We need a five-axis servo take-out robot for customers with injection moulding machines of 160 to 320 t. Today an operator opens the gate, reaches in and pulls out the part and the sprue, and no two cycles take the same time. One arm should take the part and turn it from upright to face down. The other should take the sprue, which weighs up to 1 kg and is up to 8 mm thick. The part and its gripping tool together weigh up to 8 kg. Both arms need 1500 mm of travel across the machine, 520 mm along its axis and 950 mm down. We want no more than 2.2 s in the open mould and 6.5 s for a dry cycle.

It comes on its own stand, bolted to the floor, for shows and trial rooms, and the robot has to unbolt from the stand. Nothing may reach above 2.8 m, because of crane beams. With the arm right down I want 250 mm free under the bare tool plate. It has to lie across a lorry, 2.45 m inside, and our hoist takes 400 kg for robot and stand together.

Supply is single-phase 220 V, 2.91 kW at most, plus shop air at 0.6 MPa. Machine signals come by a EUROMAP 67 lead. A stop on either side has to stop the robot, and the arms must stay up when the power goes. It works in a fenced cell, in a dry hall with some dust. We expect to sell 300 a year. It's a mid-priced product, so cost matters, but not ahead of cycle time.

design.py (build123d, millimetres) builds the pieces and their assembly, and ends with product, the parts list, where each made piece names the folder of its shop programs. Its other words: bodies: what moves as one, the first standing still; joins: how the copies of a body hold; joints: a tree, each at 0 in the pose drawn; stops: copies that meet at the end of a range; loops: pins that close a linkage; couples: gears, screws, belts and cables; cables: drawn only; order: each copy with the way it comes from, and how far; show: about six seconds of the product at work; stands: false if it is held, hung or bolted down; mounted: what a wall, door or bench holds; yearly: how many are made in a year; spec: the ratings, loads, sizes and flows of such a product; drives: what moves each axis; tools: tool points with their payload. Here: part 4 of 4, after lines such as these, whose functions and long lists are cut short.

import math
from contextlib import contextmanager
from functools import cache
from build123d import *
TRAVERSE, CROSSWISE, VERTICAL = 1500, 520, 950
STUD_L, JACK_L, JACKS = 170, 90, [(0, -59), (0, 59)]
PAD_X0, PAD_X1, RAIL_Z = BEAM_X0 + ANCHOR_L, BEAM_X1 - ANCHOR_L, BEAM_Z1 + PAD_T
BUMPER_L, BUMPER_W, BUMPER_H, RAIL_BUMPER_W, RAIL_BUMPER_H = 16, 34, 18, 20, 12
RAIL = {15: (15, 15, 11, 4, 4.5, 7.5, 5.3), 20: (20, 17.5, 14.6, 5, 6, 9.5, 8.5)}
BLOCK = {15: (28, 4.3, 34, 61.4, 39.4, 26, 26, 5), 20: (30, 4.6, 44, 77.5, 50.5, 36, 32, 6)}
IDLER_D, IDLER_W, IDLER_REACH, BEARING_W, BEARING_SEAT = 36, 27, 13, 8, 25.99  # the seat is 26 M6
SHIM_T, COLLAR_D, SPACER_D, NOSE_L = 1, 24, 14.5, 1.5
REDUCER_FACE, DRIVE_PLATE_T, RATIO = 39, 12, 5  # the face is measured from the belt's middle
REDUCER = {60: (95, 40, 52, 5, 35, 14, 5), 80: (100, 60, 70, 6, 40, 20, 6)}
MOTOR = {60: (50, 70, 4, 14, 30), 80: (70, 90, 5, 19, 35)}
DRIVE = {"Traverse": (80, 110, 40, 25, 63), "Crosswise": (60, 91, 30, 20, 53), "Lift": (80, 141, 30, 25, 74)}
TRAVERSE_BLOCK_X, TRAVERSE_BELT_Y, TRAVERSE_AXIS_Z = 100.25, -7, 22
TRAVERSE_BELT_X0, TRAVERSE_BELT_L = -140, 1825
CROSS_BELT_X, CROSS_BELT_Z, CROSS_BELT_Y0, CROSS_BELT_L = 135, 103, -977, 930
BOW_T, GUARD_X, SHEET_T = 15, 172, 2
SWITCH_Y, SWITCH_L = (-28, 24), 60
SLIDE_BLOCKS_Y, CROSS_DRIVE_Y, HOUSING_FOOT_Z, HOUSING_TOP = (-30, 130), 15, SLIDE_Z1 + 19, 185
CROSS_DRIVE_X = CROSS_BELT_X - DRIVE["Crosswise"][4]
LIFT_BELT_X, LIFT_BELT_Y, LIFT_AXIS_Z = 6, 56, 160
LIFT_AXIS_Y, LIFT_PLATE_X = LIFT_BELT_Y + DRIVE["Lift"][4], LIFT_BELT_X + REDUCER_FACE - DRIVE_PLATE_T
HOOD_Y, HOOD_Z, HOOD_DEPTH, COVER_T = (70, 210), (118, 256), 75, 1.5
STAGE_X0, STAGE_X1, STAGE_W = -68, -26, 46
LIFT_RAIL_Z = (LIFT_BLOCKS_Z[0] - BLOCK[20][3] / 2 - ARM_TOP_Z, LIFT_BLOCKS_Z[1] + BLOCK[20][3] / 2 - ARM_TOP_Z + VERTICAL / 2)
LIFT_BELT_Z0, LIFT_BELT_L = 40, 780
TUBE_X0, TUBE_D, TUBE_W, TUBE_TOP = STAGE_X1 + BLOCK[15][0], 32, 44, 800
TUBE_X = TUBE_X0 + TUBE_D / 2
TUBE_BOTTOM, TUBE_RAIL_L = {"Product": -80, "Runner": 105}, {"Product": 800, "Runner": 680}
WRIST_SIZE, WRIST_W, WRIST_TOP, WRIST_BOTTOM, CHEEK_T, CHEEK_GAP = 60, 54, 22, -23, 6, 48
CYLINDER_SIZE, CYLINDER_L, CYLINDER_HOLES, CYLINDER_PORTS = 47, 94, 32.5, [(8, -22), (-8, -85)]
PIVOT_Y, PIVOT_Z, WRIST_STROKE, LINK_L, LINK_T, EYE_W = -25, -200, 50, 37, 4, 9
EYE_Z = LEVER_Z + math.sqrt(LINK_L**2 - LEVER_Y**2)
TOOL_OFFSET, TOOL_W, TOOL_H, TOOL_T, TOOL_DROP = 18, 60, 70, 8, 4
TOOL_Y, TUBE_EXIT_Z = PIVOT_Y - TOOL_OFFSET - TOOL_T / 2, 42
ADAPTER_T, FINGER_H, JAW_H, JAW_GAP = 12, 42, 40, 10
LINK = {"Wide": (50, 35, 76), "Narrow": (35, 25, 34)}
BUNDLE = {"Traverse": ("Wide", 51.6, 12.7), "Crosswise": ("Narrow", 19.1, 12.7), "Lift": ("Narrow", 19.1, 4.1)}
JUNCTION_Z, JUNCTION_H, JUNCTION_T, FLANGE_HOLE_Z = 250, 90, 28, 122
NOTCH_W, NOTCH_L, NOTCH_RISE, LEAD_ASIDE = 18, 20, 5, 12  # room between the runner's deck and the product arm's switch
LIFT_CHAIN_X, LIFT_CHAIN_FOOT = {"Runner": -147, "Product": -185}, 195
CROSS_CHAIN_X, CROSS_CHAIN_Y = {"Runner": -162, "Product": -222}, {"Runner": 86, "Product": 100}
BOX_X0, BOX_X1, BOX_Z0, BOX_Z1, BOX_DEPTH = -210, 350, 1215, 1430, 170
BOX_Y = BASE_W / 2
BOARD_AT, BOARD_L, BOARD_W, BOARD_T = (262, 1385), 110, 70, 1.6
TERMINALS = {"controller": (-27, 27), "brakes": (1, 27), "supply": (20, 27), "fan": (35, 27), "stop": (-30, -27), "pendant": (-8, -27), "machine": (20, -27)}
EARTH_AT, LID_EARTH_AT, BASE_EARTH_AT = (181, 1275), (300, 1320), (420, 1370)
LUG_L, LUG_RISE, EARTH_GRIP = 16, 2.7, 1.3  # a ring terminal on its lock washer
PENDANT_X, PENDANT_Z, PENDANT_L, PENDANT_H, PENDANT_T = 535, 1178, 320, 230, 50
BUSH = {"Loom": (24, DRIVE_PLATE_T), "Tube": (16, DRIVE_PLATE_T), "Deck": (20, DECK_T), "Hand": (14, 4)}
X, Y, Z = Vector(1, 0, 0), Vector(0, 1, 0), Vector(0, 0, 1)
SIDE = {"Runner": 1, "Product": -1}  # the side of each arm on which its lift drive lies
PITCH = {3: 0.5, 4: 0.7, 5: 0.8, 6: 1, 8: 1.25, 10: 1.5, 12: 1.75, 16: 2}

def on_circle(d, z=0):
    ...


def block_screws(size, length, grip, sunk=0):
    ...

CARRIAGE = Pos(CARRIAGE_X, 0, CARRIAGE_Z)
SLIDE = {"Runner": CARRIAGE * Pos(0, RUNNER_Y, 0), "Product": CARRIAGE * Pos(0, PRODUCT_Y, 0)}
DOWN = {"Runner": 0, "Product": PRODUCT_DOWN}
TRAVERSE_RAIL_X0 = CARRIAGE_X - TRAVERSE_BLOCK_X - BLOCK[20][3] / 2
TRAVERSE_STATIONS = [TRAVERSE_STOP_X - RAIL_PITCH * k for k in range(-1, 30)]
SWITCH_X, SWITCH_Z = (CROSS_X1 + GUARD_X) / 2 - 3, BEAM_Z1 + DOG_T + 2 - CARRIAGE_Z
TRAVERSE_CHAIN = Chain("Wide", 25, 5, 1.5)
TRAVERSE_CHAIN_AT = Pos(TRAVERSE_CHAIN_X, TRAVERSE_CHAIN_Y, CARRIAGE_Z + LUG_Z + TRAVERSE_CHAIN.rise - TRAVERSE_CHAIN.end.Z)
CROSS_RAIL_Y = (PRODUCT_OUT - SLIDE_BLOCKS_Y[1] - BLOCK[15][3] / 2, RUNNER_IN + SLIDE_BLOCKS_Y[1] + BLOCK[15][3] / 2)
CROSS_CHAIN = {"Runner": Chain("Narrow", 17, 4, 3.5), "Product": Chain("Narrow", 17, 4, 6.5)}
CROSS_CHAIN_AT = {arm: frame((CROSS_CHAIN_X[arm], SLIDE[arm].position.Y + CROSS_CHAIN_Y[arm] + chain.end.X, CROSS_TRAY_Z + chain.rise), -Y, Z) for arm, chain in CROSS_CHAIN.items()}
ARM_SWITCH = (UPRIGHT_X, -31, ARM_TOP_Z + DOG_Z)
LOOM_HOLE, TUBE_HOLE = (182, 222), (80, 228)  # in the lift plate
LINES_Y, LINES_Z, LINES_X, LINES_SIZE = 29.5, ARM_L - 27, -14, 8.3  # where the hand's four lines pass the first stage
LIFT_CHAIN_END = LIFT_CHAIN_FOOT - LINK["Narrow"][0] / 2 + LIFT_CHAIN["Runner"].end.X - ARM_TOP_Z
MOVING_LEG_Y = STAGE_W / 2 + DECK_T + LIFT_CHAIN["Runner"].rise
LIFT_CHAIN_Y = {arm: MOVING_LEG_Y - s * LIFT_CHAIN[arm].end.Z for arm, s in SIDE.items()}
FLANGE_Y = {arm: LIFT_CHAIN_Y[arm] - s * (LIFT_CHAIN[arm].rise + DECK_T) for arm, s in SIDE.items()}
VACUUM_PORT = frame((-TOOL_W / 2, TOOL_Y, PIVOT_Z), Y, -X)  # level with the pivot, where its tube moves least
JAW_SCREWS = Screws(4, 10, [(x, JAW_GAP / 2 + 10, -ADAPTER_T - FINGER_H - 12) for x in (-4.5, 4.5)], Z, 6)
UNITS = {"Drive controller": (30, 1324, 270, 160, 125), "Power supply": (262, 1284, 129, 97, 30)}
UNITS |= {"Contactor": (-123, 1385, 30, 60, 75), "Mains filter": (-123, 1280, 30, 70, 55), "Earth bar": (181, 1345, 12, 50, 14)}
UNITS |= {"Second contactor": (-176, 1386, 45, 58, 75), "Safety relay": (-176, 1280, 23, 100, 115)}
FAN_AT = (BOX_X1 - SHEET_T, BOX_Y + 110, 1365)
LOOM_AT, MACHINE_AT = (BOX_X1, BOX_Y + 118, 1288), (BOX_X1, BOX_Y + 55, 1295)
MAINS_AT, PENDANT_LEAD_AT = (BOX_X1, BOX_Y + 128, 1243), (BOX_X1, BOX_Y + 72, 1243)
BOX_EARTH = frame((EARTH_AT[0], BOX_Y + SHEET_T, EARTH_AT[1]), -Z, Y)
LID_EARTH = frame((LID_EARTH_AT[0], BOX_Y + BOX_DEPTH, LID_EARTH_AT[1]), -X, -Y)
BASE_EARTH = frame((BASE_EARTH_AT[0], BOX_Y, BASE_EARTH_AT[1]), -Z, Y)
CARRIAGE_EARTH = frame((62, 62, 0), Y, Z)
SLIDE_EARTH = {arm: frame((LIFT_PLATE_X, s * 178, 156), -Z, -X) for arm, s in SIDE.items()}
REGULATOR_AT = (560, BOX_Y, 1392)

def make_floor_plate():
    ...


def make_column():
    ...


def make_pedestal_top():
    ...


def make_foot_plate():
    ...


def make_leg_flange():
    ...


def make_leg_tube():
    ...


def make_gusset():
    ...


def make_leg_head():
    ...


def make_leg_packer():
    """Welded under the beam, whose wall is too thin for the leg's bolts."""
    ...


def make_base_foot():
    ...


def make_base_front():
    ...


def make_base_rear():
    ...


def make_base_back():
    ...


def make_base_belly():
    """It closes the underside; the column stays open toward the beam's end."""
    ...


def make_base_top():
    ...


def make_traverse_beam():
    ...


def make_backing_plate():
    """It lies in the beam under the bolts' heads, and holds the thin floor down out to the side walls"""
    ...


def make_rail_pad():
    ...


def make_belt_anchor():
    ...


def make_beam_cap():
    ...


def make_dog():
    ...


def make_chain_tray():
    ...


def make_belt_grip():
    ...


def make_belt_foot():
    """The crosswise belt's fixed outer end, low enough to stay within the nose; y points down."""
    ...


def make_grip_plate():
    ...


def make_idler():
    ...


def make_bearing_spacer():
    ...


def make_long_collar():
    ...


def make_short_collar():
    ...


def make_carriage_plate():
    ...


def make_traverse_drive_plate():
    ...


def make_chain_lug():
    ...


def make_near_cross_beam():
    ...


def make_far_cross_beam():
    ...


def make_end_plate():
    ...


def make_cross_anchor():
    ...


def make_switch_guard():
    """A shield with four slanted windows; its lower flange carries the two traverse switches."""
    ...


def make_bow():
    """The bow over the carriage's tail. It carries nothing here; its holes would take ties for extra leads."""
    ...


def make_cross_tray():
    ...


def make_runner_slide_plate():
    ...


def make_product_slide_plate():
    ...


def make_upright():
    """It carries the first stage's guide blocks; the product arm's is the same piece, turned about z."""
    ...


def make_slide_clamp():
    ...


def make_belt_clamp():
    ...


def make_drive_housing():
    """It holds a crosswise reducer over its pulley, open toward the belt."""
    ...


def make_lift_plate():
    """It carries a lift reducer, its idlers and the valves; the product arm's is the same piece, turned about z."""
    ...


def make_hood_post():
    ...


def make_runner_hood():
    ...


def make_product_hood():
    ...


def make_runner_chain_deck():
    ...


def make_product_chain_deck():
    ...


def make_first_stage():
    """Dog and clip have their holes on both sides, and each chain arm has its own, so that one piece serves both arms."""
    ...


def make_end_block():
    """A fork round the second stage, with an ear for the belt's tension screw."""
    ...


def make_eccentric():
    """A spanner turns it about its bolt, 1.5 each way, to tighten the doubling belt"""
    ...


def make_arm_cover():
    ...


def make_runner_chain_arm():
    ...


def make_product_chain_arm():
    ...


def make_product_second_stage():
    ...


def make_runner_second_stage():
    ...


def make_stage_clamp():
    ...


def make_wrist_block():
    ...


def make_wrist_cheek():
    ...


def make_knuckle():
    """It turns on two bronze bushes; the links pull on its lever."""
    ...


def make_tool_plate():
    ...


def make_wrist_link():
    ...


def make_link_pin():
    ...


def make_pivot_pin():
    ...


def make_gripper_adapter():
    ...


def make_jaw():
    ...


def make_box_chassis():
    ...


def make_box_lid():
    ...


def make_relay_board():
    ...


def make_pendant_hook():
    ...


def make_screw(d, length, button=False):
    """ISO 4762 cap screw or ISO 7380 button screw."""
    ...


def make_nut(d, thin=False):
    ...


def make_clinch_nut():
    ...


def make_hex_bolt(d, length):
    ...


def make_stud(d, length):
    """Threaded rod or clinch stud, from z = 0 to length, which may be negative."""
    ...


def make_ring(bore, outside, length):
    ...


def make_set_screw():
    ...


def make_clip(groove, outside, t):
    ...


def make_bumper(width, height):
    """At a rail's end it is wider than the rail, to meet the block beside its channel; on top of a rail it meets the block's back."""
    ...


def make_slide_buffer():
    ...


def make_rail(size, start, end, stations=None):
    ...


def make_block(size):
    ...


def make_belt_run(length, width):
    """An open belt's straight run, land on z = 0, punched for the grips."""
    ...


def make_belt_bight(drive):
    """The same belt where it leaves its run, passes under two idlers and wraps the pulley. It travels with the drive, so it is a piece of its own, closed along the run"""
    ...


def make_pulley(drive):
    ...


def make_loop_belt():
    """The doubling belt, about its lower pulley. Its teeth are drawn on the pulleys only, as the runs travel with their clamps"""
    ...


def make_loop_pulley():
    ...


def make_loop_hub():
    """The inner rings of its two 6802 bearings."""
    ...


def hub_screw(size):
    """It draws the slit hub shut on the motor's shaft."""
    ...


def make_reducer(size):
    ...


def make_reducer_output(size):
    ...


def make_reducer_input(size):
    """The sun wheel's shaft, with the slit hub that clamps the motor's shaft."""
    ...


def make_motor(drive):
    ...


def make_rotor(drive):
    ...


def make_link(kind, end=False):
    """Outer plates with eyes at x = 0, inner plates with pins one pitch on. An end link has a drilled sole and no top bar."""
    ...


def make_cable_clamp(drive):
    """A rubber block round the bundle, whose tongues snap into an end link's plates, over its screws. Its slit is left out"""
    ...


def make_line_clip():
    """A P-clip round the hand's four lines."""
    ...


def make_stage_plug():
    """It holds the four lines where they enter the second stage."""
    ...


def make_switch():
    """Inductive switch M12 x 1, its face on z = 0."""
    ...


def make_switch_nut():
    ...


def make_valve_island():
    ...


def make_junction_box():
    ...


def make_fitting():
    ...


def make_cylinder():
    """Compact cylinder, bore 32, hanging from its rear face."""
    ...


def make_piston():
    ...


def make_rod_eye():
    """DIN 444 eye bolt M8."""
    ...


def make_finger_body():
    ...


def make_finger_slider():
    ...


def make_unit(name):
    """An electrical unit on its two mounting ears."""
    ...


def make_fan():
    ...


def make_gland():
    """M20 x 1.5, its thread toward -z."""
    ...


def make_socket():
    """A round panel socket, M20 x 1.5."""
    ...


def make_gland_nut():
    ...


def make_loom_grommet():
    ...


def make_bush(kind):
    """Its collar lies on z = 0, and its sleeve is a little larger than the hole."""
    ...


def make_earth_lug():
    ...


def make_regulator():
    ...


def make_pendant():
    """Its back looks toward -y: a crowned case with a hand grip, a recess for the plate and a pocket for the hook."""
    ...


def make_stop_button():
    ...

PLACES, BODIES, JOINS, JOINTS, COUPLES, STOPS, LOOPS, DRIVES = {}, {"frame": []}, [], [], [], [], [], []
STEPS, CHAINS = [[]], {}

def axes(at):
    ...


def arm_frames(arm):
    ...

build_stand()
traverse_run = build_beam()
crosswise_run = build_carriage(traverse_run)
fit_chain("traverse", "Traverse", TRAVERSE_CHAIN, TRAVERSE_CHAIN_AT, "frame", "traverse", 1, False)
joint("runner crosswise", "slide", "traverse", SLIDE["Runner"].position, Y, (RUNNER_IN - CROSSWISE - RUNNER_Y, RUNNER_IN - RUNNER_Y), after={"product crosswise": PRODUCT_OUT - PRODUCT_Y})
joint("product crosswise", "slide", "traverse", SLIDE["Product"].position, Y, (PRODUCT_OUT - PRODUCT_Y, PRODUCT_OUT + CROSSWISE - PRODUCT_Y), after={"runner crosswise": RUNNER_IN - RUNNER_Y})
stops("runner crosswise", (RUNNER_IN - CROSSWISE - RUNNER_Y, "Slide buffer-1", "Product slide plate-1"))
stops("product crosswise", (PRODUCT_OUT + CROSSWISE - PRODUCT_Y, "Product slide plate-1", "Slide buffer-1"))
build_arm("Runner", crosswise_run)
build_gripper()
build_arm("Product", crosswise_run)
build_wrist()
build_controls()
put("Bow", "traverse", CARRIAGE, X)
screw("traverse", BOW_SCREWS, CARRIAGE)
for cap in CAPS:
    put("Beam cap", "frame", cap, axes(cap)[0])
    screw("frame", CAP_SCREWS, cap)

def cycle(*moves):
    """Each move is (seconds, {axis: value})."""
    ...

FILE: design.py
SHOW = cycle(
    (0.6, {"product lift": -245, "runner lift": -455}),  # both arms dive into the open mould
    (0.3, {"product crosswise": -140, "runner crosswise": 70}),  # up to the part and the sprue
    (0.15, {"jaw": -JAW_GAP}),
    (0.3, {"product crosswise": 70, "runner crosswise": -70}),  # draw them off
    (0.6, {"product lift": 210, "runner lift": 0}),
    (1.1, {"traverse": TRAVERSE, "wrist": 90}),
    (0.5, {"product lift": -175, "jaw": 0}),  # lay the part on the conveyor, drop the sprue
    (0.5, {"product lift": 210}),
    (1.1, {"traverse": 0, "wrist": 0}),
    (0.4, {"product lift": 0, "product crosswise": 0, "runner crosswise": 0}),
)


# ================================================================ cables and tubes
# Supply rails
#   220 V AC, 13 A: mains socket -> two-pole breaker, 16 A -> contactor -> second contactor -> filter -> drive controller; breaker -> power supply.
#   Earth: mains socket -> the box's stud and the earth bar -> drive controller, lid, base, carriage and both slides, by a wire each.
#   310 V DC bus inside the drive controller, with its braking resistor.
#   24 V DC, 4.5 A: power supply -> relay board -> controller logic 1 A, pendant 0.4 A, brakes 2 x 0.4 A, valves 2 x 0.25 A, contactors 2 x 0.2 A, safety relay 0.1 A, fan 0.1 A.
#   Air, 0.6 MPa: filter regulator -> a hose to each arm's valve island.
# Loads and sensors
#   Traverse and both lift motors, 5 A and 15 A peak: controller channels 1, 2, 4, each by a cable 4 x 0.75 mm2, whose fourth core earths the motor.
#   Crosswise motors, 3 A and 9 A peak: channels 3, 5, likewise. Each encoder has a shielded cable to its channel.
#   Lift brakes: relays K1 and K2 of the board, by two more cores of the lift motors' cables.
#   Valves, arm-up switch and the hand's switches: the controller's I/O, by one cable to each arm's junction box.
#   Home and release switches of the traverse: the controller's inputs, by a lead each. Fan: the board's 24 V.
#   Pendant, by a lead of 5 m: 24 V and the stop button's two contacts go to the board, the data pair to the controller.
#   Moulding machine, by its socket: mould open, gate, ejector and automatic signals go to the controller's I/O, by a cable of 12 cores; its stop's two channels and K3 go to the board.
#   Stop loop: on each of two channels a contact of the stop button and one of the moulding machine's stop lie in series, and feed the safety relay by way of the board.
#   Its instant contacts have the controller brake all five drives, and open K3, the potential-free contact that lets the mould close.
#   Its contacts delayed by 0.5 s then drop both contactors, and K1 and K2, which set the brakes. It resets only when both contactors have opened.
CABLES, LANE, LAYER = [], 6.5, 3.3
POWER, SIGNAL, AIR, EARTH = "orange rubber", "black rubber", "#30343a plastic", "#7fae2a rubber"


def laid(body, at, d, *corners):
    """A cable's points along corners, which are rounded to three diameters."""
    points = [(at * Pos(*c)).position for c in corners]
    ways = [(b - a).normalized() for a, b in zip(points, points[1:])]
    stations = [(points[0], ways[0])]
    for p, a, b in zip(points[1:], ways, ways[1:]):
        back = 3.1 * d * math.tan(math.radians(a.get_angle(b)) / 2)
        stations += [(p - a * back, a), (p + b * back, b)]
    return [[body, list(p), list(way)] for p, way in [*stations, (points[-1], ways[-1])]]


def in_chain(name, u, v):
    """The points of one lane, between a chain's end links."""
    chain, at, links, _ = CHAINS[name]
    return [[body, list((at * place * Pos(chain.pitch / 2, u, v)).position), list(axes(at * place)[0])] for body, place in zip(links, chain.places)][1:-1]


def cable(d, finish, *lengths):
    CABLES.append({"d": d, "finish": finish, "through": [point for length in lengths for point in length]})


def trunk(d, start, lane, w, onward):
    """From its start to the traverse chain, through it, and up over the carriage's motor."""
    u, (x, y, z), end = (lane - 3.5) * LANE, TRAVERSE_CHAIN_AT.position, (CARRIAGE.inverse() * TRAVERSE_CHAIN_AT * Pos(TRAVERSE_CHAIN.end)).position
    out = [(LOOM_AT[0] + run, LOOM_AT[1] + u, LOOM_AT[2] - w) for run in (-45, 90)] if start[0][0] < BOX_X1 else []
    fixed = laid("frame", Pos(), d, *start, *out, (x - 120, y + u, z - w), (x + 25, y + u, z - w))
    over = laid("traverse", CARRIAGE, d, (end.X, y + u, end.Z + w), (100, y + u, end.Z + w), (60, y + u, 75 + w), *onward(y + u))
    return fixed + in_chain("traverse", u, -w) + over


def from_socket(channel, encoder):
    x, z, *_, depth = UNITS["Drive controller"]
    x, y, z = x - 105 + 46 * channel, BOX_Y + SHEET_T + depth + 5, z + (32 if encoder else -46)
    return [(x, y, z), (x, y, z + 48 - 7 * channel), (200, y, z + 48 - 7 * channel)]


def from_controller(y, z=1312):
    x, _, length, *_ = UNITS["Drive controller"]
    return [(x + length / 2, y, z), (200, y, z)]


def from_earth_bar(way):
    x, z, *_, depth = UNITS["Earth bar"]
    return [(x, y, z - 21 + 7 * way) for y in (BOX_Y + SHEET_T + depth, 150)]


def to_lug(at, lead=25):
    return [tuple((at * Pos(LUG_L + run, 0, LUG_RISE)).position) for run in (lead, 0)]


def to_slide(arm, start, j, w, onward, d=6):
    """Lane j, layer w of an arm's six, through the traverse and crosswise chains to its slide."""
    s, c, name = SIDE[arm], (1 - j) * LANE, f"{arm.lower()} crosswise"
    x, (_, y, z) = CROSS_CHAIN_X[arm] + c, CROSS_CHAIN_AT[arm].position
    tray = lambda v: [(x, v, 75 + w), (x, 75, 14 + w), (x, -70, 14 + w), (x, -125, z + w), (x, y - 17, z + w)]
    top = z + CROSS_CHAIN[arm].end.Z - w
    past = CROSS_CHAIN_Y[arm] + 64 + w
    turn = [(x, past, top), (x, past, 130 - c)] if s > 0 else [(x, past, top), (x, past, 142 + w), (x, 0.4 * c - 38, 142 + w), (0.4 * c - 126, c - 134, 142 + w)]
    corners = [(x, CROSS_CHAIN_Y[arm], top), *turn, (-95, *turn[-1][1:]), *[(u, s * v, h) for u, v, h in onward]]
    return trunk(d, start, j + (1 if s > 0 else 4), w, tray) + in_chain(name, c, w) + laid(name, SLIDE[arm], d, *corners)


def to_hand(arm, k, start, onward):
    """Lane k of four, up the lift chain, in under the first stage's top, through a hanging loop and down the second stage.
    The loop lies between cover and second stage, and gives the 475 of travel by rolling half as far; here it rides with the second stage"""
    s, a, (first, second, hand) = SIDE[arm], arm.lower(), arm_frames(arm)
    x, y, leg = LIFT_CHAIN_X[arm] + 5 * k - 7.5, LIFT_CHAIN_Y[arm], MOVING_LEG_Y
    p, q = (-2.1, 2.1)[k % 2], (2.1, -2.1)[k // 2]
    side, top, low = -s * (LINES_Y + p), LINES_Z + q, TUBE_TOP - VERTICAL / 4 - 35 + DOWN[arm] / 2 + q
    foot = laid(f"{a} crosswise", SLIDE[arm], 4, *[(u, s * v, h) for u, v, h in start], (x, y, start[-1][2]), (x, y, LIFT_CHAIN_FOOT))
    back = [(x, leg, LIFT_CHAIN_END), (x, leg, LIFT_CHAIN_END - 46), (x, leg - 36, LIFT_CHAIN_END - 46), (x, leg - 36, top)]
    inward = [(-90, side, top), (LINES_X + q, side, top), (LINES_X + q, side, TUBE_TOP - 20)]
    arch = [(TUBE_X - q, side, TUBE_TOP + 16 + p), (TUBE_X - q, s * p, TUBE_TOP + 16 + p), (TUBE_X - q, s * p, TUBE_TOP - 20)]
    loop = laid(f"{a} telescope", second, 4, (LINES_X + q, side, low + 30), (LINES_X + q, side, low), (TUBE_X - q, side, low), *arch)
    down = laid(f"{a} telescope", hand, 4, (-q, s * p, 120), *onward(-q, s * p))
    return foot + in_chain(f"{a} lift", s * (5 * k - 7.5), 0) + laid(f"{a} lift", first, 4, *back, *inward) + loop + down

def wire_arm(arm, channel):
    s, body, lane = SIDE[arm], f"{arm.lower()} crosswise", LIFT_CHAIN_X[arm]
    local = lambda d, *corners: laid(body, SLIDE[arm], d, *[(u, s * v, h) for u, v, h in corners])
    through = lambda i, j: [(x, LOOM_HOLE[0] + 4 * i, LOOM_HOLE[1] + 4 * j) for x in (-20, 62)]
    box = lambda dx, dz: [(lane + dx, s * FLANGE_Y[arm] - JUNCTION_T / 2, z) for z in (JUNCTION_Z - JUNCTION_H / 2, FLANGE_HOLE_Z + dz)]
    island, lift_end = LIFT_AXIS_Y + 35, LIFT_BELT_X + REDUCER_FACE + REDUCER[80][0] + DRIVE["Lift"][1]
    cross_end, over = CROSS_BELT_Z + REDUCER_FACE + REDUCER[60][0] + DRIVE["Crosswise"][1], LIFT_AXIS_Z + 44.5
    runs = [
        (POWER, from_socket(channel, False), [*through(-1, -1), (135, 171, over), (190, LIFT_AXIS_Y, over), (lift_end - 62, LIFT_AXIS_Y, over)]),
        (SIGNAL, from_socket(channel, True), [*through(1, -1), (135, 178, over), (175, 160, over), (lift_end - 15, 160, over), (lift_end - 15, LIFT_AXIS_Y + 9, over)]),
        (POWER, from_socket(channel + 1, False), [(-50, 110, 240), (-15, 67, 240), (48, 67, 240), (CROSS_DRIVE_X, 51, 240), (CROSS_DRIVE_X, 51, cross_end - 62)]),
        (SIGNAL, from_socket(channel + 1, True), [(-50, 117, 248), (-15, 67, 248), (CROSS_DRIVE_X, 72, 248), (CROSS_DRIVE_X, 73, cross_end - 15), (CROSS_DRIVE_X, CROSS_DRIVE_Y + 38, cross_end - 15)]),
        (AIR, [(REGULATOR_AT[0] + run, BOX_Y + 24 + 5 * s, REGULATOR_AT[2]) for run in (20, 90)], [through(1, 1)[0], (95, LOOM_HOLE[0] + 4, LOOM_HOLE[1] + 4), (95, island, 219)]),
        (SIGNAL, from_controller(180 - 5 * s), [(-95, 98, FLANGE_HOLE_Z - 4), (lane + 4, 98, FLANGE_HOLE_Z - 4), *box(4, -4)[::-1]]),
    ]
    for k, (finish, start, onward) in enumerate(runs):
        cable(6, finish, to_slide(arm, start, k // 2, LAYER * (-1) ** k, onward))
    cable(3, EARTH, to_slide(arm, from_earth_bar(channel // 2), 0.5, 0, [(-60, 150, 118), *to_lug(SLIDE_EARTH["Runner"])], 3))
    cable(4, SIGNAL, local(4, *box(4, 4), (lane + 4, 112, FLANGE_HOLE_Z + 4), (-75, 112, FLANGE_HOLE_Z + 4), through(-1, 1)[0], (66, LOOM_HOLE[0] - 4, LOOM_HOLE[1] + 4), (66, island, 222)))
    # The lead of the product arm's switch swings aside, out of the way of the runner's deck.
    tail, (_, y, z) = STAGE_X0 - 8 - SWITCH_L, ARM_SWITCH
    lead = [(tail - 6, y, z), (tail - 6 - LEAD_ASIDE, y + LEAD_ASIDE, z), (lane - 4, y + LEAD_ASIDE, z)] if arm == "Product" else [(lane - 4, y, z)]
    cable(4, SIGNAL, local(4, (tail, y, z), *lead, (lane - 4, y - 35, FLANGE_HOLE_Z - 4), *box(-4, -4)[::-1]))

    def from_valve(k):
        x, y, z = 62 + 14 * k, TUBE_HOLE[0] - 3 + 2.5 * k, TUBE_HOLE[1] + 2.5 * (-1) ** k
        return [(x, island - 70, 219), (x, y, z), (-30, y, z), (-75, 104 + 2 * k, 98), (lane + 5 * k - 7.5, 104 + 2 * k, 98)]

    if arm == "Runner":
        ends = [lambda p, q: [(p, q, -ADAPTER_T)]] * 3
    else:
        out = lambda p, q: [(p, q, TUBE_EXIT_Z + q), (p, -37 - q, TUBE_EXIT_Z + q)]
        ends = [lambda p, q, x=x, z=z: [*out(p, q), (x, -33, -10), (x, -33, WRIST_BOTTOM + z + 5.5)] for x, z in CYLINDER_PORTS]
        ends += [lambda p, q: [*out(p, q), (0, -38, -70), (0, -CYLINDER_SIZE / 2, -70)]]
        flap = laid("wrist", arm_frames(arm)[2] * VACUUM_PORT, 4, (0, 0, 22), (0, 0, 15))
        cable(4, AIR, to_hand(arm, 2, from_valve(2), lambda p, q: [*out(p, q), (-42, -30, 10), (-68, 10, -90), (-68, 10, -130)]), flap)
    cable(4, AIR, to_hand(arm, 0, from_valve(0), ends[0]))
    cable(4, AIR, to_hand(arm, 1, from_valve(1), ends[1]))
    cable(4, SIGNAL, to_hand(arm, 3, box(-4, 4), ends[2]))


def wire_carriage():
    motor_end = TRAVERSE_BELT_Y + REDUCER_FACE + REDUCER[80][0] + DRIVE["Traverse"][1]
    for encoder, finish, w, y, z in ((False, POWER, -LAYER, motor_end - 51, 11), (True, SIGNAL, LAYER, motor_end - 15, 9)):
        cable(6, finish, trunk(6, from_socket(0, encoder), 7, w, lambda v: [(20, v, 75 + w), (-45, y, 75 + w), (-45, y, TRAVERSE_AXIS_Z + z)]))
    for y, w in zip(SWITCH_Y, (LAYER, -LAYER)):
        onward = lambda v: [(30, v, 75 + w), (30, 70, 94 + w), (165, 70, 94 + w), (165, 70, 42 + w), (SWITCH_X, y, 42 + w), (SWITCH_X, y, SWITCH_Z + SWITCH_L + 6)]
        cable(4, SIGNAL, trunk(4, from_controller(160 + w), 0, w, onward))
    cable(3, EARTH, trunk(3, from_earth_bar(2), 6.5, 0, lambda v: [(62, 125, 60), *to_lug(CARRIAGE_EARTH)]))


def wire_box():
    wire = lambda d, finish, *corners: cable(d, finish, laid("frame", Pos(), d, *corners))
    terminal = lambda name, y: [(BOARD_AT[0] + TERMINALS[name][0], v, BOARD_AT[1] - TERMINALS[name][1]) for v in (BOX_Y + 19, y)]
    side, (_, mains_y, mains_z) = UNITS["Contactor"][0], MAINS_AT
    column = UNITS["Safety relay"][0]  # the second contactor stands above it
    wire(8, SIGNAL, (BOX_X1 - 14, mains_y, mains_z), (290, mains_y, mains_z), (240, 222, mains_z), (side, 222, mains_z), (side, 222, 1392), (side, 150, 1392))
    pin = [(x, mains_y - 5, mains_z) for x in (BOX_X1 - 14, 300)]
    wire(3, EARTH, *pin, (EARTH_AT[0], 130, mains_z - 4), *to_lug(BOX_EARTH, 20))
    wire(3, EARTH, *pin, *from_earth_bar(3)[::-1])
    wire(3, EARTH, *from_earth_bar(4), (215, 205, 1385), *to_lug(LID_EARTH))
    wire(3, EARTH, *from_earth_bar(5), *[(LOOM_AT[0] + run, *LOOM_AT[1:]) for run in (-45, 40)], (BASE_EARTH_AT[0], 130, 1325), *to_lug(BASE_EARTH))
    wire(3, EARTH, *from_earth_bar(6), (EARTH_AT[0], 150, 1392), from_controller(150, 1392)[0])
    wire(6, SIGNAL, (side, 150, 1366), (side, 185, 1366), (column, 185, 1366), (column, 150, 1366))
    wire(6, SIGNAL, (column, 150, 1402), (column, 200, 1402), (side, 200, 1303), (side, 130, 1303))
    wire(6, SIGNAL, (side, 130, 1280), (side + 8, 185, 1280), (side + 8, 232, 1295), (-75, 232, 1320), (-75, 200, 1320))
    wire(5, SIGNAL, (side - 8, 150, 1378), (side - 8, 232, 1378), (side - 8, 232, 1254), (215, 232, 1254), (215, 105, 1256))
    wire(4, "red rubber", *terminal("supply", 130), (terminal("supply", 0)[0][0], 130, 1320), (terminal("supply", 0)[0][0], 105, 1320))
    for finish, pole in (("red rubber", 2.54), ("black rubber", -2.54)):
        wire(2, finish, *[(x + pole, y, z) for x, y, z in terminal("fan", 183 - pole)], (FAN_AT[0] - 25, 183 - pole, FAN_AT[2]))
    wire(5, SIGNAL, *terminal("controller", 130), *from_controller(130, 1338)[::-1])
    wire(4, SIGNAL, *terminal("brakes", 142), *from_controller(142, 1330)[::-1])
    wire(5, SIGNAL, *terminal("stop", 230), (column + 7, 230, 1408), (column + 7, 230, 1270), (column + 7, 190, 1270))
    wire(4, SIGNAL, (column, 190, 1300), (column, 216, 1300), (column, 216, 1408), (side, 216, 1408), (side, 150, 1408))
    wire(4, SIGNAL, (column - 7, 190, 1318), (column - 7, 216, 1318), (column - 7, 216, 1408), (column - 7, 150, 1408))
    wire(5, SIGNAL, *terminal("machine", MACHINE_AT[1] - 10), (305, MACHINE_AT[1] - 10, 1390), (305, *MACHINE_AT[1:]), (BOX_X1 - 14, *MACHINE_AT[1:]))
    wire(7, SIGNAL, (BOX_X1 - 14, *MACHINE_AT[1:]), (300, *MACHINE_AT[1:]), *from_controller(MACHINE_AT[1], 1283)[::-1])
    _, y, z = PENDANT_LEAD_AT
    wire(4, SIGNAL, (BOX_X1 - 8, y, z), (300, y, z), (260, y + 20, 1270), *from_controller(y + 20, 1270)[::-1])
    # While the pendant hangs on its hook, the spare of its lead lies coiled on the box's lid.
    lid, oval = BOX_Z1 + 2 * COVER_T + 4, [(290, 100), (-80, 100), (-115, 135), (-115, 185), (-80, 220), (290, 220), (325, 185), (325, 135)]
    coil = [(*oval[k % len(oval)], lid + k) for k in range(4 * len(oval) - 2)]
    up, down = [(400, y, z), (400, y, lid + 15), (350, 100, lid + 15)], [(380, 220, coil[-1][2]), (440, 160, coil[-1][2]), (440, 152, PENDANT_Z - 48)]
    wire(7, SIGNAL, *terminal("pendant", 155), (250, y, z), *up, *coil[:-1], *down, (440, BOX_Y + 4 + PENDANT_T, PENDANT_Z - 48))


wire_carriage()
wire_arm("Runner", 1)
wire_arm("Product", 3)
wire_box()


def copies(piece, part):
    return [at * part for at in PLACES[piece]]


if __name__ == "__main__":
    assembly = Compound(children=[
        *copies("Floor plate", make_floor_plate()),  # Floor plate
        *copies("Column", make_column()),  # Column
        *copies("Pedestal top", make_pedestal_top()),  # Pedestal top
        *copies("Foot plate", make_foot_plate()),  # Foot plate
        *copies("Floor anchor", make_stud(16, -42)),  # Floor anchor
        *copies("Nut M16", make_nut(16)),  # Nut M16
        *copies("Levelling stud", make_stud(16, -STUD_L)),  # Levelling stud
        *copies("Leg flange", make_leg_flange()),  # Leg flange
        *copies("Leg tube", make_leg_tube()),  # Leg tube
        *copies("Leg head", make_leg_head()),  # Leg head
        *copies("Gusset", make_gusset()),  # Gusset
        *copies("Jack bolt", make_hex_bolt(16, JACK_L)),  # Jack bolt
        *copies("Base foot", make_base_foot()),  # Base foot
        *copies("Base front", make_base_front()),  # Base front
        *copies("Base back", make_base_back()),  # Base back
        *copies("Base belly", make_base_belly()),  # Base belly
        *copies("Base rear", make_base_rear()),  # Base rear
        *copies("Base top", make_base_top()),  # Base top
        *copies("Traverse beam", make_traverse_beam()),  # Traverse beam
        *copies("Rail pad", make_rail_pad()),  # Rail pad
        *copies("Leg packer", make_leg_packer()),  # Leg packer
        *copies("Backing plate", make_backing_plate()),  # Backing plate
        *copies("Dog", make_dog()),  # Dog
        *copies("Traverse rail", make_rail(20, TRAVERSE_RAIL_X0, PAD_X1, TRAVERSE_STATIONS)),  # Traverse rail
        *copies("Traverse block", make_block(20)),  # Traverse block
        *copies("Bumper", make_bumper(BUMPER_W, BUMPER_H)),  # Bumper
        *copies("Rail bumper", make_bumper(RAIL_BUMPER_W, RAIL_BUMPER_H)),  # Rail bumper
        *copies("Belt anchor", make_belt_anchor()),  # Belt anchor
        *copies("Nut M8", make_nut(8)),  # Nut M8
        *copies("Belt grip", make_belt_grip()),  # Belt grip
        *copies("Thin nut M6", make_nut(6, True)),  # Thin nut M6
        *copies("Traverse belt", make_belt_run(TRAVERSE_BELT_L, DRIVE["Traverse"][3])),  # Traverse belt
        *copies("Grip plate", make_grip_plate()),  # Grip plate
        *copies("Chain tray", make_chain_tray()),  # Chain tray
        *copies("Carriage plate", make_carriage_plate()),  # Carriage plate
        *copies("Chain lug", make_chain_lug()),  # Chain lug
        *copies("Traverse drive plate", make_traverse_drive_plate()),  # Traverse drive plate
        *copies("Reducer 80", make_reducer(80)),  # Reducer 80
        *copies("Reducer 80 output", make_reducer_output(80)),  # Reducer 80 output
        *copies("Reducer 80 input", make_reducer_input(80)),  # Reducer 80 input
        *copies("Traverse pulley", make_pulley("Traverse")),  # Traverse pulley
        *copies("Set screw", make_set_screw()),  # Set screw
        *copies("Long collar", make_long_collar()),  # Long collar
        *copies("Idler", make_idler()),  # Idler
        *copies("Bearing outer ring", make_ring(15.2, 26, BEARING_W)),  # Bearing outer ring
        *copies("Bearing inner ring", make_ring(10, 15.1, BEARING_W)),  # Bearing inner ring
        *copies("Bearing spacer", make_bearing_spacer()),  # Bearing spacer
        *copies("Shim", make_ring(10.1, 14, SHIM_T)),  # Shim
        *copies("Traverse belt bight", make_belt_bight("Traverse")),  # Traverse belt bight
        *copies("Traverse motor", make_motor("Traverse")),  # Traverse motor
        *copies("Traverse rotor", make_rotor("Traverse")),  # Traverse rotor
        *copies("Lock washer", make_ring(4.3, 8, 0.5)),  # Lock washer
        *copies("Earth lug", make_earth_lug()),  # Earth lug
        *copies("Near cross beam", make_near_cross_beam()),  # Near cross beam
        *copies("Far cross beam", make_far_cross_beam()),  # Far cross beam
        *copies("Cross rail", make_rail(15, *CROSS_RAIL_Y)),  # Cross rail
        *copies("Cross block", make_block(15)),  # Cross block
        *copies("End plate", make_end_plate()),  # End plate
        *copies("Belt foot", make_belt_foot()),  # Belt foot
        *copies("Cross anchor", make_cross_anchor()),  # Cross anchor
        *copies("Crosswise belt", make_belt_run(CROSS_BELT_L, DRIVE["Crosswise"][3])),  # Crosswise belt
        *copies("Cross tray", make_cross_tray()),  # Cross tray
        *copies("Switch guard", make_switch_guard()),  # Switch guard
        *copies("Inductive switch", make_switch()),  # Inductive switch
        *copies("Switch nut", make_switch_nut()),  # Switch nut
        *copies("Wide chain end", make_link("Wide", True)),  # Wide chain end
        *copies("Nut M4", make_nut(4)),  # Nut M4
        *copies("Traverse cable clamp", make_cable_clamp("Traverse")),  # Traverse cable clamp
        *copies("Wide chain link", make_link("Wide")),  # Wide chain link
        *copies("Runner slide plate", make_runner_slide_plate()),  # Runner slide plate
        *copies("Slide buffer", make_slide_buffer()),  # Slide buffer
        *copies("Upright", make_upright()),  # Upright
        *copies("First stage", make_first_stage()),  # First stage
        *copies("Stage block", make_block(15)),  # Stage block
        *copies("Lift rail", make_rail(20, *LIFT_RAIL_Z)),  # Lift rail
        *copies("Lift block", make_block(20)),  # Lift block
        *copies("Runner chain arm", make_runner_chain_arm()),  # Runner chain arm
        *copies("Runner second stage", make_runner_second_stage()),  # Runner second stage
        *copies("Runner stage rail", make_rail(15, -TUBE_RAIL_L["Runner"], 0)),  # Runner stage rail
        *copies("Stage clamp", make_stage_clamp()),  # Stage clamp
        *copies("Stage plug", make_stage_plug()),  # Stage plug
        *copies("End block", make_end_block()),  # End block
        *copies("Eccentric", make_eccentric()),  # Eccentric
        *copies("Loop pulley", make_loop_pulley()),  # Loop pulley
        *copies("Loop pulley hub", make_loop_hub()),  # Loop pulley hub
        *copies("Large washer", make_ring(8.4, 24, 2)),  # Large washer
        *copies("Washer M8", make_ring(8.4, 16, 1.6)),  # Washer M8
        *copies("Line clip", make_line_clip()),  # Line clip
        *copies("Loop belt", make_loop_belt()),  # Loop belt
        *copies("Belt clamp", make_belt_clamp()),  # Belt clamp
        *copies("Slide clamp", make_slide_clamp()),  # Slide clamp
        *copies("Arm cover", make_arm_cover()),  # Arm cover
        *copies("Lift belt", make_belt_run(LIFT_BELT_L, DRIVE["Lift"][3])),  # Lift belt
        *copies("Lift plate", make_lift_plate()),  # Lift plate
        *copies("Loom bush", make_bush("Loom")),  # Loom bush
        *copies("Tube bush", make_bush("Tube")),  # Tube bush
        *copies("Lift pulley", make_pulley("Lift")),  # Lift pulley
        *copies("Valve island", make_valve_island()),  # Valve island
        *copies("Hood post", make_hood_post()),  # Hood post
        *copies("Lift belt bight", make_belt_bight("Lift")),  # Lift belt bight
        *copies("Lift motor", make_motor("Lift")),  # Lift motor
        *copies("Lift rotor", make_rotor("Lift")),  # Lift rotor
        *copies("Short collar", make_short_collar()),  # Short collar
        *copies("Drive housing", make_drive_housing()),  # Drive housing
        *copies("Reducer 60", make_reducer(60)),  # Reducer 60
        *copies("Reducer 60 output", make_reducer_output(60)),  # Reducer 60 output
        *copies("Reducer 60 input", make_reducer_input(60)),  # Reducer 60 input
        *copies("Crosswise pulley", make_pulley("Crosswise")),  # Crosswise pulley
        *copies("Crosswise belt bight", make_belt_bight("Crosswise")),  # Crosswise belt bight
        *copies("Crosswise motor", make_motor("Crosswise")),  # Crosswise motor
        *copies("Crosswise rotor", make_rotor("Crosswise")),  # Crosswise rotor
        *copies("Runner hood", make_runner_hood()),  # Runner hood
        *copies("Runner chain deck", make_runner_chain_deck()),  # Runner chain deck
        *copies("Deck bush", make_bush("Deck")),  # Deck bush
        *copies("Narrow chain end", make_link("Narrow", True)),  # Narrow chain end
        *copies("Crosswise cable clamp", make_cable_clamp("Crosswise")),  # Crosswise cable clamp
        *copies("Narrow chain link", make_link("Narrow")),  # Narrow chain link
        *copies("Lift cable clamp", make_cable_clamp("Lift")),  # Lift cable clamp
        *copies("Junction box", make_junction_box()),  # Junction box
        *copies("Gripper adapter", make_gripper_adapter()),  # Gripper adapter
        *copies("Hand bush", make_bush("Hand")),  # Hand bush
        *copies("Finger cylinder", make_finger_body()),  # Finger cylinder
        *copies("Finger slider", make_finger_slider()),  # Finger slider
        *copies("Jaw", make_jaw()),  # Jaw
        *copies("Product slide plate", make_product_slide_plate()),  # Product slide plate
        *copies("Product chain arm", make_product_chain_arm()),  # Product chain arm
        *copies("Product second stage", make_product_second_stage()),  # Product second stage
        *copies("Product stage rail", make_rail(15, -TUBE_RAIL_L["Product"], 0)),  # Product stage rail
        *copies("Product hood", make_product_hood()),  # Product hood
        *copies("Product chain deck", make_product_chain_deck()),  # Product chain deck
        *copies("Wrist block", make_wrist_block()),  # Wrist block
        *copies("Wrist cylinder", make_cylinder()),  # Wrist cylinder
        *copies("Wrist piston", make_piston()),  # Wrist piston
        *copies("Rod eye", make_rod_eye()),  # Rod eye
        *copies("Thin nut M8", make_nut(8, True)),  # Thin nut M8
        *copies("Knuckle", make_knuckle()),  # Knuckle
        *copies("Pivot bush", make_ring(10, 14.04, 10)),  # Pivot bush
        *copies("Tool plate", make_tool_plate()),  # Tool plate
        *copies("Vacuum fitting", make_fitting()),  # Vacuum fitting
        *copies("Wrist link", make_wrist_link()),  # Wrist link
        *copies("Link pin", make_link_pin()),  # Link pin
        *copies("Clip 6", make_clip(6, 12, 0.7)),  # Clip 6
        *copies("Wrist cheek", make_wrist_cheek()),  # Wrist cheek
        *copies("Pivot pin", make_pivot_pin()),  # Pivot pin
        *copies("Clip 8", make_clip(8, 16, 1)),  # Clip 8
        *copies("Box chassis", make_box_chassis()),  # Box chassis
        *copies("Standoff", make_ring(3, 4.2, 8)),  # Standoff
        *copies("Stud", make_stud(4, 12)),  # Stud
        *copies("Earth stud", make_stud(4, 12)),  # Earth stud
        *copies("Clinch nut", make_clinch_nut()),  # Clinch nut
        *copies("Safety relay", make_unit("Safety relay")),  # Safety relay
        *copies("Second contactor", make_unit("Second contactor")),  # Second contactor
        *copies("Earth bar", make_unit("Earth bar")),  # Earth bar
        *copies("Mains filter", make_unit("Mains filter")),  # Mains filter
        *copies("Contactor", make_unit("Contactor")),  # Contactor
        *copies("Power supply", make_unit("Power supply")),  # Power supply
        *copies("Drive controller", make_unit("Drive controller")),  # Drive controller
        *copies("Relay board", make_relay_board()),  # Relay board
        *copies("Fan", make_fan()),  # Fan
        *copies("Loom grommet", make_loom_grommet()),  # Loom grommet
        *copies("Gland", make_gland()),  # Gland
        *copies("Gland nut", make_gland_nut()),  # Gland nut
        *copies("Mains socket", make_socket()),  # Mains socket
        *copies("Machine socket", make_socket()),  # Machine socket
        *copies("Box lid", make_box_lid()),  # Box lid
        *copies("Filter regulator", make_regulator()),  # Filter regulator
        *copies("Pendant hook", make_pendant_hook()),  # Pendant hook
        *copies("Pendant", make_pendant()),  # Pendant
        *copies("Stop button", make_stop_button()),  # Stop button
        *copies("Bow", make_bow()),  # Bow
        *copies("Beam cap", make_beam_cap()),  # Beam cap
        *copies("Button screw M4x8", make_screw(4, 8, True)),  # Button screw M4x8
        *copies("Button screw M4x10", make_screw(4, 10, True)),  # Button screw M4x10
        *copies("Button screw M4x12", make_screw(4, 12, True)),  # Button screw M4x12
        *copies("Button screw M5x8", make_screw(5, 8, True)),  # Button screw M5x8
        *copies("Button screw M5x12", make_screw(5, 12, True)),  # Button screw M5x12
        *copies("Screw M3x6", make_screw(3, 6)),  # Screw M3x6
        *copies("Screw M4x8", make_screw(4, 8)),  # Screw M4x8
        *copies("Screw M4x10", make_screw(4, 10)),  # Screw M4x10
        *copies("Screw M4x12", make_screw(4, 12)),  # Screw M4x12
        *copies("Screw M4x14", make_screw(4, 14)),  # Screw M4x14
        *copies("Screw M4x16", make_screw(4, 16)),  # Screw M4x16
        *copies("Screw M4x20", make_screw(4, 20)),  # Screw M4x20
        *copies("Screw M4x40", make_screw(4, 40)),  # Screw M4x40
        *copies("Screw M5x10", make_screw(5, 10)),  # Screw M5x10
        *copies("Screw M5x16", make_screw(5, 16)),  # Screw M5x16
        *copies("Screw M5x20", make_screw(5, 20)),  # Screw M5x20
        *copies("Screw M5x25", make_screw(5, 25)),  # Screw M5x25
        *copies("Screw M5x30", make_screw(5, 30)),  # Screw M5x30
        *copies("Screw M6x8", make_screw(6, 8)),  # Screw M6x8
        *copies("Screw M6x16", make_screw(6, 16)),  # Screw M6x16
        *copies("Screw M6x20", make_screw(6, 20)),  # Screw M6x20
        *copies("Screw M6x25", make_screw(6, 25)),  # Screw M6x25
        *copies("Screw M6x30", make_screw(6, 30)),  # Screw M6x30
        *copies("Screw M6x35", make_screw(6, 35)),  # Screw M6x35
        *copies("Screw M6x40", make_screw(6, 40)),  # Screw M6x40
        *copies("Screw M6x45", make_screw(6, 45)),  # Screw M6x45
        *copies("Screw M6x70", make_screw(6, 70)),  # Screw M6x70
        *copies("Screw M8x20", make_screw(8, 20)),  # Screw M8x20
        *copies("Screw M8x30", make_screw(8, 30)),  # Screw M8x30
        *copies("Screw M8x90", make_screw(8, 90)),  # Screw M8x90
        *copies("Screw M10x30", make_screw(10, 30)),  # Screw M10x30
        *copies("Screw M10x40", make_screw(10, 40)),  # Screw M10x40
        *copies("Screw M10x50", make_screw(10, 50)),  # Screw M10x50
        *copies("Screw M16x40", make_screw(16, 40)),  # Screw M16x40
    ])

WHITE, CREAM = "#dfe4e8 paint", "#cdcbbb paint"
STEEL, SHEET, ALLOY, PROFILE = "mild steel S235", "steel DC01", "aluminium 6061-T6", "aluminium 6063-T6"
MADE = [
    (STEEL, CREAM, "Floor plate, Column, Pedestal top, Foot plate, Leg flange, Leg tube, Leg head, Gusset"),
    (STEEL, WHITE, "Base foot, Base front, Base rear, Base back, Base belly, Base top, Traverse beam, Rail pad, Leg packer"),
    (STEEL, "blackened steel", "Dog, Grip plate, Runner slide plate, Product slide plate, Runner chain arm, Product chain arm, Chain lug, Traverse drive plate, Lift plate, Backing plate"),
    ("structural steel S355", "blackened steel", "Runner chain deck, Product chain deck"),
    (STEEL, "zinc steel", "Upright"),
    (SHEET, WHITE, "Chain tray, Cross tray, Switch guard, Runner hood, Product hood, Arm cover, Box chassis, Box lid"),
    (SHEET, "zinc steel", "Pendant hook"),
    (ALLOY, WHITE, "Belt anchor, Belt foot, End plate, Bow"),
    (ALLOY, "aluminium", "Carriage plate, Drive housing, Slide clamp, Stage clamp, Belt clamp, Wrist block, Gripper adapter, Hood post, Idler"),
    (ALLOY, "#1e1f22 anodised", "Belt grip, Cross anchor, End block, Wrist cheek, Knuckle, Tool plate"),
    (PROFILE, WHITE, "Near cross beam, Far cross beam, First stage, Runner second stage, Product second stage"),
    ("steel C45", "blackened steel", "Wrist link, Link pin, Pivot pin, Jaw, Long collar, Short collar, Bearing spacer, Eccentric"),
    ("ABS", "#dfe4e8 plastic", "Beam cap"),
    ("FR4", "green", "Relay board"),
]


def tapped(d, points, way, depth, male=False, pitch=None):
    return [{"male": male, "d": d, "pitch": pitch or PITCH[d], "from": list(Vector(p)), "to": list(Vector(p) + way * depth)} for p in points]


def bought(name, material, finish, grams, threads=(), **words):
    return {"bought": name, "material": material, "finish": finish, "grams": round(grams, 1)} | ({"threads": threads} if threads else {}) | words


def guide(rail, block, size, length):
    name = f"profile rail and carriage {size}, standard, rail cut to length"
    threads = tapped(RAIL[size][3], block_screws(size, 0, 0).seats, -Z, BLOCK[size][7])
    return {rail: bought(name, "bearing steel", "#77746c steel", {15: 1.45, 20: 2.21}[size] * length), block: bought(name, "bearing steel", "ground steel", {15: 180, 20: 300}[size], threads)}


def reducer(size, grams):
    name, (length, _, circle, d, *_) = f"planetary reducer {size} frame, {RATIO}:1", REDUCER[size]
    threads = tapped(d, on_circle(circle), Z, 12) + tapped(MOTOR[size][2], on_circle(MOTOR[size][1], length), -Z, 12)
    parts = {"": (0.78, "aluminium", threads), " output": (0.16, "steel", ()), " input": (0.06, "steel", tapped(4, [hub_screw(size).seats[0] + Y * 5], Y, 8))}
    return {f"Reducer {size}{part}": bought(name, "steel", finish, share * grams, holes_) for part, (share, finish, holes_) in parts.items()}


def servo(drive, name, grams, belt_length, belt_finish):
    size, _, teeth, width, _ = DRIVE[drive]
    belt, shaft = f"timing belt HTD 5M, {width} wide, high-flex steel cords, open, cut to length", REDUCER[size][5]
    return {
        f"{drive} motor": bought(name, "aluminium", "#1d1e21 paint", 0.8 * grams),
        f"{drive} rotor": bought(name, "steel", "steel", 0.2 * grams),
        f"{drive} pulley": bought(f"timing pulley HTD 5M, {teeth} teeth, {width} mm belt, bore {shaft}, keyway", "aluminium 6061", "aluminium", teeth**2 * width / 170, tapped(4, [(0, -shaft / 2 - 2.6, 20)], -Y, 5.9)),
        f"{drive} belt": bought(belt, "TPU", belt_finish, belt_length * width * 0.0041, flexible=True),
        f"{drive} belt bight": bought(belt, "TPU", belt_finish, 250 * width * 0.003, flexible=True),
    }


PIECES = {name: {"folder": name.lower().replace(" ", "_"), "material": material, "finish": finish} for material, finish, names in MADE for name in names.split(", ")}
PIECES |= {name: {"bought": ("ISO7380 " if name.startswith("Button") else "ISO4762 ") + name.split()[-1]} for name in PLACES if name.startswith(("Screw M", "Button screw M"))}
PIECES |= guide("Traverse rail", "Traverse block", 20, PAD_X1 - TRAVERSE_RAIL_X0) | guide("Cross rail", "Cross block", 15, CROSS_RAIL_Y[1] - CROSS_RAIL_Y[0])
PIECES |= guide("Lift rail", "Lift block", 20, LIFT_RAIL_Z[1] - LIFT_RAIL_Z[0]) | guide("Runner stage rail", "Stage block", 15, TUBE_RAIL_L["Runner"]) | guide("Product stage rail", "Stage block", 15, TUBE_RAIL_L["Product"])
PIECES |= reducer(60, 1100) | reducer(80, 2400)
PIECES |= servo("Traverse", "AC servo motor 220 V 750 W, 2.39 N m, 3000 rpm, 17-bit absolute encoder", 2700, TRAVERSE_BELT_L, "#d9d6c4 plastic")
PIECES |= servo("Crosswise", "AC servo motor 220 V 400 W, 1.27 N m, 3000 rpm, 17-bit absolute encoder", 1300, CROSS_BELT_L, "black rubber")
# A lift brake holds 838 N at the belt, 2.5 times the 331 N of the product arm with its full payload.
PIECES |= servo("Lift", "AC servo motor 220 V 750 W, 2.39 N m, 3000 rpm, 17-bit absolute encoder, 24 V brake 4 N m", 3500, LIFT_BELT_L, "#c9ccc6 plastic")
PIECES |= {f"{kind} chain {part}": bought(f"cable chain {LINK[kind][2]} x {LINK[kind][1]}, pitch {LINK[kind][0]}, {part}", "PA6-GF30", "black plastic", grams) for kind, grams in (("Wide", 34), ("Narrow", 12)) for part in ("link", "end")}
PIECES |= {f"{kind} bush": bought(f"rubber cable bush for a hole of {d}, {length} long", "rubber", "black rubber", d * length / 200) for kind, (d, length) in BUSH.items()}
PIECES |= {f"{drive} cable clamp": bought(f"split strain-relief block for a cable chain {LINK[link][2]} wide, opening {wide:.0f} x {high:.0f}", "rubber", "black rubber", LINK[link][2] / 12) for drive, (link, wide, high) in BUNDLE.items()}
PIECES |= {
    "Floor anchor": {"bought": "ROD M16x42"},
    "Levelling stud": {"bought": f"ROD M16x{STUD_L}"},
    "Nut M16": {"bought": "ISO4032 M16"},
    "Jack bolt": {"bought": f"ISO4017 M16x{JACK_L}"},
    "Set screw": {"bought": "ISO4026 M4x6"},
    "Bearing outer ring": {"bought": "BEARING 6000"},
    "Bearing inner ring": {"bought": "BEARING 6000"},
    "Shim": bought("shim washer 10 x 14 x 1", "steel", "steel", 0.6),
    "Clip 6": {"bought": "DIN6799 6"},
    "Clip 8": {"bought": "DIN6799 8"},
    "Standoff": {"bought": "STANDOFF M3x8"},
    "Earth stud": {"bought": "STUD M4x12"},
    "Earth lug": bought("crimp ring terminal M4, 2.5 mm2", "copper", "tin-plated", 1),
    "Lock washer": bought("toothed lock washer DIN 6797 A 4.3", "spring steel", "zinc steel", 0.1),
    "Stud": {"bought": "STUD M4x12"},
    "Nut M4": {"bought": "ISO4032 M4"},
    "Nut M8": {"bought": "ISO4032 M8"},
    "Thin nut M6": {"bought": "ISO4035 M6"},
    "Thin nut M8": {"bought": "ISO4035 M8"},
    "Clinch nut": {"bought": "CLINCH M4"},
    "Washer M8": {"bought": "ISO7089 M8"},
    "Large washer": bought("large washer ISO7093 M8, 24 x 2", "steel", "zinc steel", 6),
    "Line clip": bought("P-clip for four lines of 4, screw M4", "PA6", "black plastic", 1),
    "Stage plug": bought("rubber cable plug for a bore of 16 x 36, four lines of 4", "rubber", "black rubber", 5),
    "Earth bar": bought("earth terminal bar, seven ways, 2.5 mm2", "brass", "brass", 70),
    "Bumper": bought("urethane stop block 16 x 34 x 18, 90 Shore A, bonded to a steel sleeve", "TPU", "#d99a1c plastic", 14),

    "Rail bumper": bought("urethane stop block 16 x 20 x 12, 90 Shore A, bonded to a steel sleeve", "TPU", "#d99a1c plastic", 7),
    "Slide buffer": bought("rubber buffer 20 x 20, stud M6", "rubber", "black rubber", 12, tapped(6, [(0, 0, 0)], -Z, 10, True)),
    "Loop belt": bought("timing belt HTD 5M, 15 wide, endless, 1610 long, 322 teeth", "TPU", "#8a8672 plastic", 95, flexible=True),
    "Loop pulley": bought("toothed idler pulley HTD 5M, 20 teeth, bore 15, on ball bearings", "aluminium 6061", "aluminium", 32),
    "Loop pulley hub": bought("toothed idler pulley HTD 5M, 20 teeth, bore 15, on ball bearings", "steel", "steel", 12),
    "Inductive switch": bought("inductive switch M12 x 1, 4 mm, 24 V PNP", "brass", "#e0a020 plastic", 28, tapped(12, [(0, 0, 3)], Z, SWITCH_L - 3, True, 1)),
    "Switch nut": bought("thin nut M12 x 1", "brass", "nickel-plated", 3.5, tapped(12, [(0, 0, 0)], Z, 4, pitch=1)),
    "Valve island": bought("valve island, two 5/2 valves and a vacuum ejector with switch, 24 V 6 W", "aluminium", "#3a3c40 plastic", 520, tapped(4, [(0, y, 0) for y in (-25, 25)], X, 11)),
    "Wrist cylinder": bought("compact air cylinder 32 x 50, inside thread M8, two reed switches", "aluminium", "#3c3a36 paint", 400, tapped(6, on_circle(CYLINDER_HOLES * math.sqrt(2)), -Z, 14)),
    "Wrist piston": bought("compact air cylinder 32 x 50, inside thread M8, two reed switches", "steel", "chrome", 110, tapped(8, [(0, 0, EYE_Z - WRIST_BOTTOM + 14)], Z, 14)),
    "Rod eye": bought("eye bolt DIN 444 M8", "steel", "blackened steel", 21, tapped(8, [(0, 0, 10)], Z, 16, True)),
    "Pivot bush": bought("sintered bronze bush 10 x 14 x 10", "sintered bronze", "bronze", 5),
    "Finger cylinder": bought("air finger cylinder, bore 16, stroke 10, with grip switch", "aluminium", "aluminium", 110, tapped(4, [(p.X, -p.Y, p.Z + 6) for p in JAW_SCREWS.seats], Z, 8)),
    "Finger slider": bought("air finger cylinder, bore 16, stroke 10, with grip switch", "steel", "steel", 24, tapped(4, [p + Z * 6 for p in JAW_SCREWS.seats], Z, 5.9)),
    "Drive controller": bought("five-axis servo drive and controller, 220 V 2.9 kVA, 3 x 750 W and 2 x 400 W, with braking resistor", "aluminium", "dark grey paint", 6500),
    "Power supply": bought("enclosed power supply 24 V 108 W, 4.5 A", "aluminium", "aluminium", 340),
    "Contactor": bought("two-pole circuit breaker C16 with safety contactor, 230 V 20 A, coil 24 V", "PA6", "light grey plastic", 260),
    "Mains filter": bought("mains filter 250 V 20 A", "steel", "zinc steel", 240),
    "Second contactor": bought("safety contactor, two poles, 230 V 20 A, coil 24 V, with mirror contact", "PA6", "light grey plastic", 250),
    "Safety relay": bought("safety relay 24 V, two channels, with instant contacts and contacts delayed by 0.5 s", "PA6", "#e0b020 plastic", 220),
    "Fan": bought("axial fan 80 x 80 x 25, 24 V 2 W, 64 m3/h", "PBT-GF30", "black plastic", 80, tapped(4, on_circle(71.5 * math.sqrt(2)), Z, 25)),
    "Loom grommet": bought("rubber cable entry 64 x 26", "rubber", "black rubber", 11),
    "Gland": bought("cable gland M20 x 1.5, cable 7 to 13 mm", "brass", "nickel-plated", 45, tapped(20, [(0, 0, 0)], -Z, 8, True, 1.5)),
    "Mains socket": bought("round panel plug M20, 2 poles and earth, 250 V 20 A", "brass", "nickel-plated", 38, tapped(20, [(0, 0, 0)], -Z, 8, True, 1.5)),
    "Machine socket": bought("round panel socket M20, 19 poles, 24 V, for the moulding machine's EUROMAP 67 lead", "brass", "nickel-plated", 38, tapped(20, [(0, 0, 0)], -Z, 8, True, 1.5)),
    "Junction box": bought("junction box for valve and sensor leads, 24 V, four ports", "PA6", "#26282b plastic", 95),
    "Vacuum fitting": bought("push-in fitting, tube 4, thread M5", "brass", "nickel-plated", 4, tapped(5, [(0, 0, 0)], -Z, 4, True)),
    "Gland nut": bought("lock nut M20 x 1.5", "brass", "nickel-plated", 6, tapped(20, [(0, 0, 0)], Z, 4, pitch=1.5)),
    "Filter regulator": bought("air filter and regulator G1/4 with gauge and bracket", "aluminium", "grey paint", 260),
    "Pendant": bought("teach pendant, 7-inch touch screen, 24 V 8 W, with emergency stop", "ABS", "#2a2c2f plastic", 1500),
    "Stop button": bought("teach pendant, 7-inch touch screen, 24 V 8 W, with emergency stop", "ABS", "red plastic", 18),
}

product = {
    "name": "Five-axis servo take-out robot",
    "yearly": 300,
    "pieces": PIECES,
    "bodies": BODIES,
    "joins": JOINS,
    "joints": JOINTS,
    "stops": STOPS,
    "loops": LOOPS,
    "couples": COUPLES,
    "drives": DRIVES,
    "tools": [
        {"on": "Tool plate-1", "at": list((arm_frames("Product")[2] * Pos(0, PIVOT_Y - TOOL_OFFSET - TOOL_T, PIVOT_Z - TOOL_DROP)).position), "payload_kg": 8},
        {"on": "Jaw-2", "at": list((arm_frames("Runner")[2] * Pos(0, 0, -ADAPTER_T - FINGER_H - JAW_H)).position), "payload_kg": 1},
    ],
    "cables": CABLES,
    "order": STEPS[0],
    "show": SHOW,
    # Arms, belts and pulleys run open: the robot works inside the moulding cell's fence.
    "stands": False,
    "mounted": ["Floor plate-1", "Foot plate-1", *(f"Floor anchor-{k + 1}" for k in range(len(PLACES["Floor anchor"])))],
    "spec": {"grams": 359000, "volts": 220, "watts": 2910},
}
